**Kick-off: vacuum suction cup for robot grippers**

Our customer moulds plastic panels for a large appliance manufacturer and renegotiates its prices every year. Its robots lift panels hot from the press, and the cups on their vacuum grippers wear out. It wants a replacement cup that fits the holders it already owns. We plan on 50,000 a year.

**What it must do**
- Carry 3 kg per cup at -0.6 bar on clean, dry, smooth, airtight panels held level, and 1.5 kg on slippery ones. The robot accelerates upwards at up to 7 m/s². Keep a factor of 2 on top of that.
- Take up at least 3 mm of height difference between cups on one frame.
- Need no more than 10 N to settle on the panel, since fresh panels still dent.
- Work on panels at up to 160 °C. No metal may touch them, and no dark marks may be left.

**What it must fit**
- The holder has a flat seat, 20 to 27 mm across depending on type.
- A hollow M8 screw holds the cup and carries the air. Its head is up to 18 mm across and 3.5 mm high. A metal stop halts the head 6.3 mm from the seat.
- The clear landing spot on the panel is 60 mm across, including any spread of the cup under vacuum.
- The cup may stand at most 17 mm below the seat and weigh at most 10 g, because some frames carry dozens.

**Cost**
Aim for €1.50 ex works, with the tooling paid off in the first year. The customer will ask for less next year, so leave no step in the process that we could do without.

**Our means**
We have rubber and plastics presses, injection machines, ovens, a bonding line and a toolroom that turns, mills and grinds. Outside suppliers cover compounds, stampings, turned parts, springs, extrusions and die-cut sheet.

The designer's answer:

**1. What the lip has to hold**

The worst lift is 3 kg accelerating upwards at 7 m/s²: 3 × (9.81 + 7) = 50 N. With the factor of 2, the cup needs 101 N. At -0.6 bar, or 0.06 MPa, that takes 101 / 0.06 = 1,680 mm², a circle of just over 46 mm.

A 45 mm lip gives 95 N and falls short. I choose 50 mm: 1,963 mm² × 0.06 = 118 N. Counting only the area inside the sealing band, 49 mm across, still leaves 113 N.

The lip spreads as it flattens. Its inner cone runs 7.75 mm outwards and 4 mm up, so its slant length is 8.7 mm. Laid flat, it adds about 1 mm to the radius. The seated cup is about 52 mm across, inside the 60 mm landing spot.

**2. One flat skirt, or a bellows**

A bellows takes up more height difference, but there is little room for one. The clamped web and the space for the screw's head use 11 mm of the 17 mm allowed. A single fold in the remaining 6 mm, with two walls of 1.5 mm, could close by 3 mm at the very best. That leaves nothing over the 3 mm asked, and the fold is an undercut in the mould.

A plain conical skirt gives 4 mm of stroke in a cup 15 mm high, and the mould opens straight. I take the skirt.

**3. Rubber alone, or rubber on a metal plate**

A bonded steel washer would stiffen the seat. At 20 mm across, 2 mm thick and with an 8 mm hole, it adds about 3.5 g net and brings the cup to about 12 g, over the 10 g limit. It also adds a bought part and a bonding step.

Plain rubber avoids both, but its strength when hot isn't shown yet. The recess floor is flat from 9 to 18 mm across, or 191 mm². At the full 118 N it bears on an 18 mm head at 118 / 191 = 0.6 MPa, besides the clamping squeeze, and a smaller head presses harder. What the web bears at 160 °C without creeping off the head must be settled before release. To save weight and cost, the cup is one moulding.

**4. A rubber for hot, visible panels**

Nitrile is cheaper and resists tearing better, but it hardens in steady use much above 100 °C. Polyurethane wears well but gives up sooner still. The panels arrive at 160 °C, so the material is heat-cured silicone, which serves to about 200 °C. I leave it unpigmented, so there is no carbon black to mark a panel.

The hardness is 50 to 55 Shore A. Silicone tears easily once nicked, so I ask for a compound with a tear strength of at least 30 kN/m.

**5. A skirt that bends easily and a ring that stops it**

- The back of the skirt slopes at 35° and the inner cone at about 27°. The skirt therefore tapers from about 1.9 mm thick at its root to 0.8 mm near the lip. The thin outer part settles first and follows the panel.
- I estimate 5 N to flatten it. This is to be tested.
- The lip ends in a flat sealing band 0.5 mm wide and a blunt rim 0.6 mm high. A knife edge would tear on stripping and in use.
- Inside the skirt, a flat ring sits 4 mm above the lip plane. It lands on the panel and ends the stroke. It is flat from 21 to 33.5 mm across, or 535 mm², so even the full 118 N presses the panel at 0.22 MPa. Whether that dents a fresh panel is to be tested.
- An R6 blend joins the hub to the skirt. It runs out at 32 mm across, just inside the ring's outer edge, so the length that bends has a straight back and no sharp corner on the outside. The shallow corner inside, where the cone meets the ring, stays sharp and is stretched at every stroke, so its life is to be tested.

**6. A seat that seals on the given screw**

- The web between holder and screw head is 7 mm thick. The metal stop closes the gap to 6.3 mm, so the web is squeezed by 10 per cent. That squeeze is the air seal. A web moulded 0.4 mm thin would still be squeezed by 0.3 mm.
- The hole is 8 mm and plain, for the M8 shank. An R0.5 at its lower end leads the screw in.
- The recess is 20 mm across, which leaves 1 mm all round an 18 mm head. Its R1 corner leaves the floor flat out to exactly 18 mm, so the largest head still lies flat.
- The recess is 4 mm deep. A 3.5 mm head lies 0.5 mm inside the ring before tightening and up to 1.2 mm inside once the web is squeezed. The rubber gives under vacuum, most on a 20 mm seat, which leaves the hub's edge unbacked, so this gap needs a test.
- The hub is 27 mm across, to match the largest seat. An R2 on its top edge leaves 23 mm flat, which fully covers the smallest.

**7. Making it**

The price aim decides the process. Injection moulding in liquid silicone is quick, but a tool at, say, €40,000 would put €0.80 on each of the first 50,000 cups. That is more than half the price. Compression moulding needs only two turned and polished plates with one cavity, which are cheap to copy as the volume asks.

What the process asks of the shape:
- Nothing is undercut, so there are no slides.
- The plates part at the upper edge of the rim. Flash forms there, 0.6 mm away from the sealing face.
- One plate forms the top face, the hub and the back of the skirt. The other forms the rim and the whole underside, with a pin for the hole.
- The straight walls of hub, recess and hole are short, and soft silicone strips from them without draft.
- The cavity is cut about 2.5 per cent oversize for shrinkage.

The steps are:
1. Load a weighed blank of about 9 g.
2. Cure it at about 170 °C for a few minutes.
3. Blow the cup off the core and tear away the flash.
4. Post-cure for four hours at 200 °C, then wash.

The post-cure drives off curing residues. Whether the wash can be dropped is to be tried out.

**8. Fitting and changing it**

The cup has no bought parts, cables or hoses of its own. Air leaves through the hollow screw.

1. Check that the lip has no nick and the hole no film of flash.
2. Push the screw through from the lip side until its head lies in the recess.
3. Tighten it into the holder, up to the metal stop.
4. Test the grip on clean glass.

A worn cup comes off with the same one screw.

**9. Check against the brief**

| Target | Verdict |
|---|---|
| 3 kg, dry, at 7 m/s², factor 2 (101 N) | To be tested; 118 N in theory, or 113 N inside the band |
| 1.5 kg, slippery (50 N) | To be tested; I estimate pull-off at 60 N once the lip can slip |
| At least 3 mm of height difference | Met: 4 mm |
| At most 10 N to settle | To be tested; estimate 5 N |
| 160 °C | To be tested; silicone serves to about 200 °C, but it is weaker hot and the squeezed web takes a set |
| No metal contact | To be tested; up to 1.2 mm clear with the tallest head, less what the rubber gives |
| No dark marks | Met: no pigment; clear traces to be tested |
| Given holder and screw | Met for size; the seal's life when hot is to be tested |
| 60 mm landing spot | Met: about 52 mm seated |
| At most 17 mm high | Met: 15 mm |
| At most 10 g | Met: 7.5 cm³ at 1.1 to 1.15 g/cm³ is 8 to 9 g |
| €1.50 | Not costed, nor is paying off the tooling in the first year: compound, press time and the number of moulds must be priced first; the single piece, the simple mould and the lack of bonding serve it, but one cavity alone is too slow for it |

Weak spots:
- **Slippery panels halve the payload.** The smooth lip can slide inwards, and there are no ribs to hold it.
- **The flat ring has no grooves.** Once it lands, it may cut off the space under the skirt from the pump. If the lip then leaks slowly, the ring has to lift before that air is drawn away. This needs a test on slightly rough panels and stays open until then. Unless the plain ring passes, it must get grooves from the recess to the skirt, which aren't in the model yet.
- **Silicone tears on sharp edges**, and its traces can spoil later painting. Panels to be painted need another compound, so the customer must be asked whether any are.
- **One cavity is slow.** At 3 minutes a cycle, 50,000 cups take 2,500 press hours. At, say, €30 an hour that is €1.50 a cup, the whole price, so several copies of the mould have to share a press.
- **Upright carrying is not rated.** There, the load would hang on friction alone.

design.py (build123d, millimetres) builds the pieces and their assembly, and ends with product, the parts list, where each made piece names the folder of its shop programs. Its other words: bodies: what moves as one, the first standing still; order: each copy with the way it comes from, and how far; part_of: the larger machine; yearly: how many are made in a year; spec: the ratings, loads, sizes and flows of such a product; tools: tool points with their payload.

FILE: design.py
"""Flat vacuum suction cup: one moulding of translucent silicone, standing on its lip."""

from math import radians, tan

from build123d import *


# Outside
LIP_D = 50
HEIGHT = 15
HUB_D = 27
HUB_ROUND = 2
FLARE_R = 6  # hollow blend from the hub into the skirt
SKIRT_ANGLE = 35  # back of the skirt, from the lip plane
RIM_HEIGHT = 0.6  # blunt edge of the lip

# Underside
LAND_WIDTH = 0.5  # sealing band of the lip
STROKE = 4  # lip plane to the flat ring, which lands on the work
RING_D = 33.5

# Seat for the gripper's M8 hollow screw, its head up to 18 across and 3.5 high; screw and holder are sold apart
# Soft silicone strips from these short walls without draft.
HOLE_D = 8
WEB = 7  # seals when the screw's head and the holder squeeze it to 6.3
RECESS_D = 20
RECESS_ROUND = 1
MOUTH_ROUND = 0.5
HOLE_LEAD_IN = 0.5  # round that leads the screw into the hole

SHOULDER_Z = HEIGHT - WEB
NECK_Z = RIM_HEIGHT + (LIP_D - HUB_D) / 2 * tan(radians(SKIRT_ANGLE))

VACUUM_BAR = -0.6  # the cup pulls off at about 120 N where its lip grips, and at 60 N where it slips
PAYLOAD_KG = 3  # on clean, dry, level, airtight work; half of it on slippery work
GRAMS = 8


def circle_at(part, diameter, z):
    """The round edge of that diameter at that height."""
    return part.edges().filter_by(GeomType.CIRCLE).filter_by(
        lambda edge: abs(edge.radius - diameter / 2) < 1e-3 and abs(edge.arc_center.Z - z) < 1e-3
    )


def make_suction_cup():
    with BuildPart() as cup:
        # Hub and skirt, hollow from the lip up to the flat ring
        with BuildSketch(Plane.XZ):
            with BuildLine():
                Polyline(
                    (0, STROKE),
                    (RING_D / 2, STROKE),
                    (LIP_D / 2 - LAND_WIDTH, 0),
                    (LIP_D / 2, 0),
                    (LIP_D / 2, RIM_HEIGHT),
                    (HUB_D / 2, NECK_Z),
                    (HUB_D / 2, HEIGHT),
                    (0, HEIGHT),
                    close=True,
                )
            make_face()
        revolve(axis=Axis.Z)
        fillet(circle_at(cup, HUB_D, NECK_Z), FLARE_R)
        fillet(circle_at(cup, HUB_D, HEIGHT), HUB_ROUND)

        # Vacuum passage and recess, from the flat ring up
        with Locations(Plane(origin=(0, 0, STROKE), z_dir=(0, 0, -1))):
            CounterBoreHole(HOLE_D / 2, RECESS_D / 2, SHOULDER_Z - STROKE)
        fillet(circle_at(cup, RECESS_D, SHOULDER_Z), RECESS_ROUND)
        fillet(circle_at(cup, RECESS_D, STROKE), MOUTH_ROUND)
        fillet(circle_at(cup, HOLE_D, SHOULDER_Z), HOLE_LEAD_IN)
    return cup.part


if __name__ == "__main__":
    suction_cup = make_suction_cup()
    assembly = Compound(children=[
        Location((0, 0, 0)) * suction_cup,  # Suction cup-1
    ])

product = {
    "name": "Flat silicone vacuum suction cup",
    "yearly": 50000,
    "part_of": "robot vacuum gripper",
    "pieces": {
        # Heat-cured silicone of 50 to 55 Shore A
        "Suction cup": {"folder": "suction_cup", "material": "silicone", "finish": "translucent white silicone"},
    },
    "bodies": {"cup": ["Suction cup-1"]},
    "order": [{"put": ["Suction cup-1"]}],
    "tools": [{"on": "Suction cup-1", "at": [0, 0, 0], "payload_kg": PAYLOAD_KG}],
    "spec": {
        "size": [LIP_D, LIP_D, HEIGHT],
        "grams": GRAMS,
        # The bare cup's passage; once it is fitted, the air leaves by the screw's bore of 3 to 4
        "flows": [{"of": "air", "bar": VACUUM_BAR, "in": [0, 0, STROKE / 2], "out": [0, 0, HEIGHT - 1], "bore": HOLE_D}],
    },
}
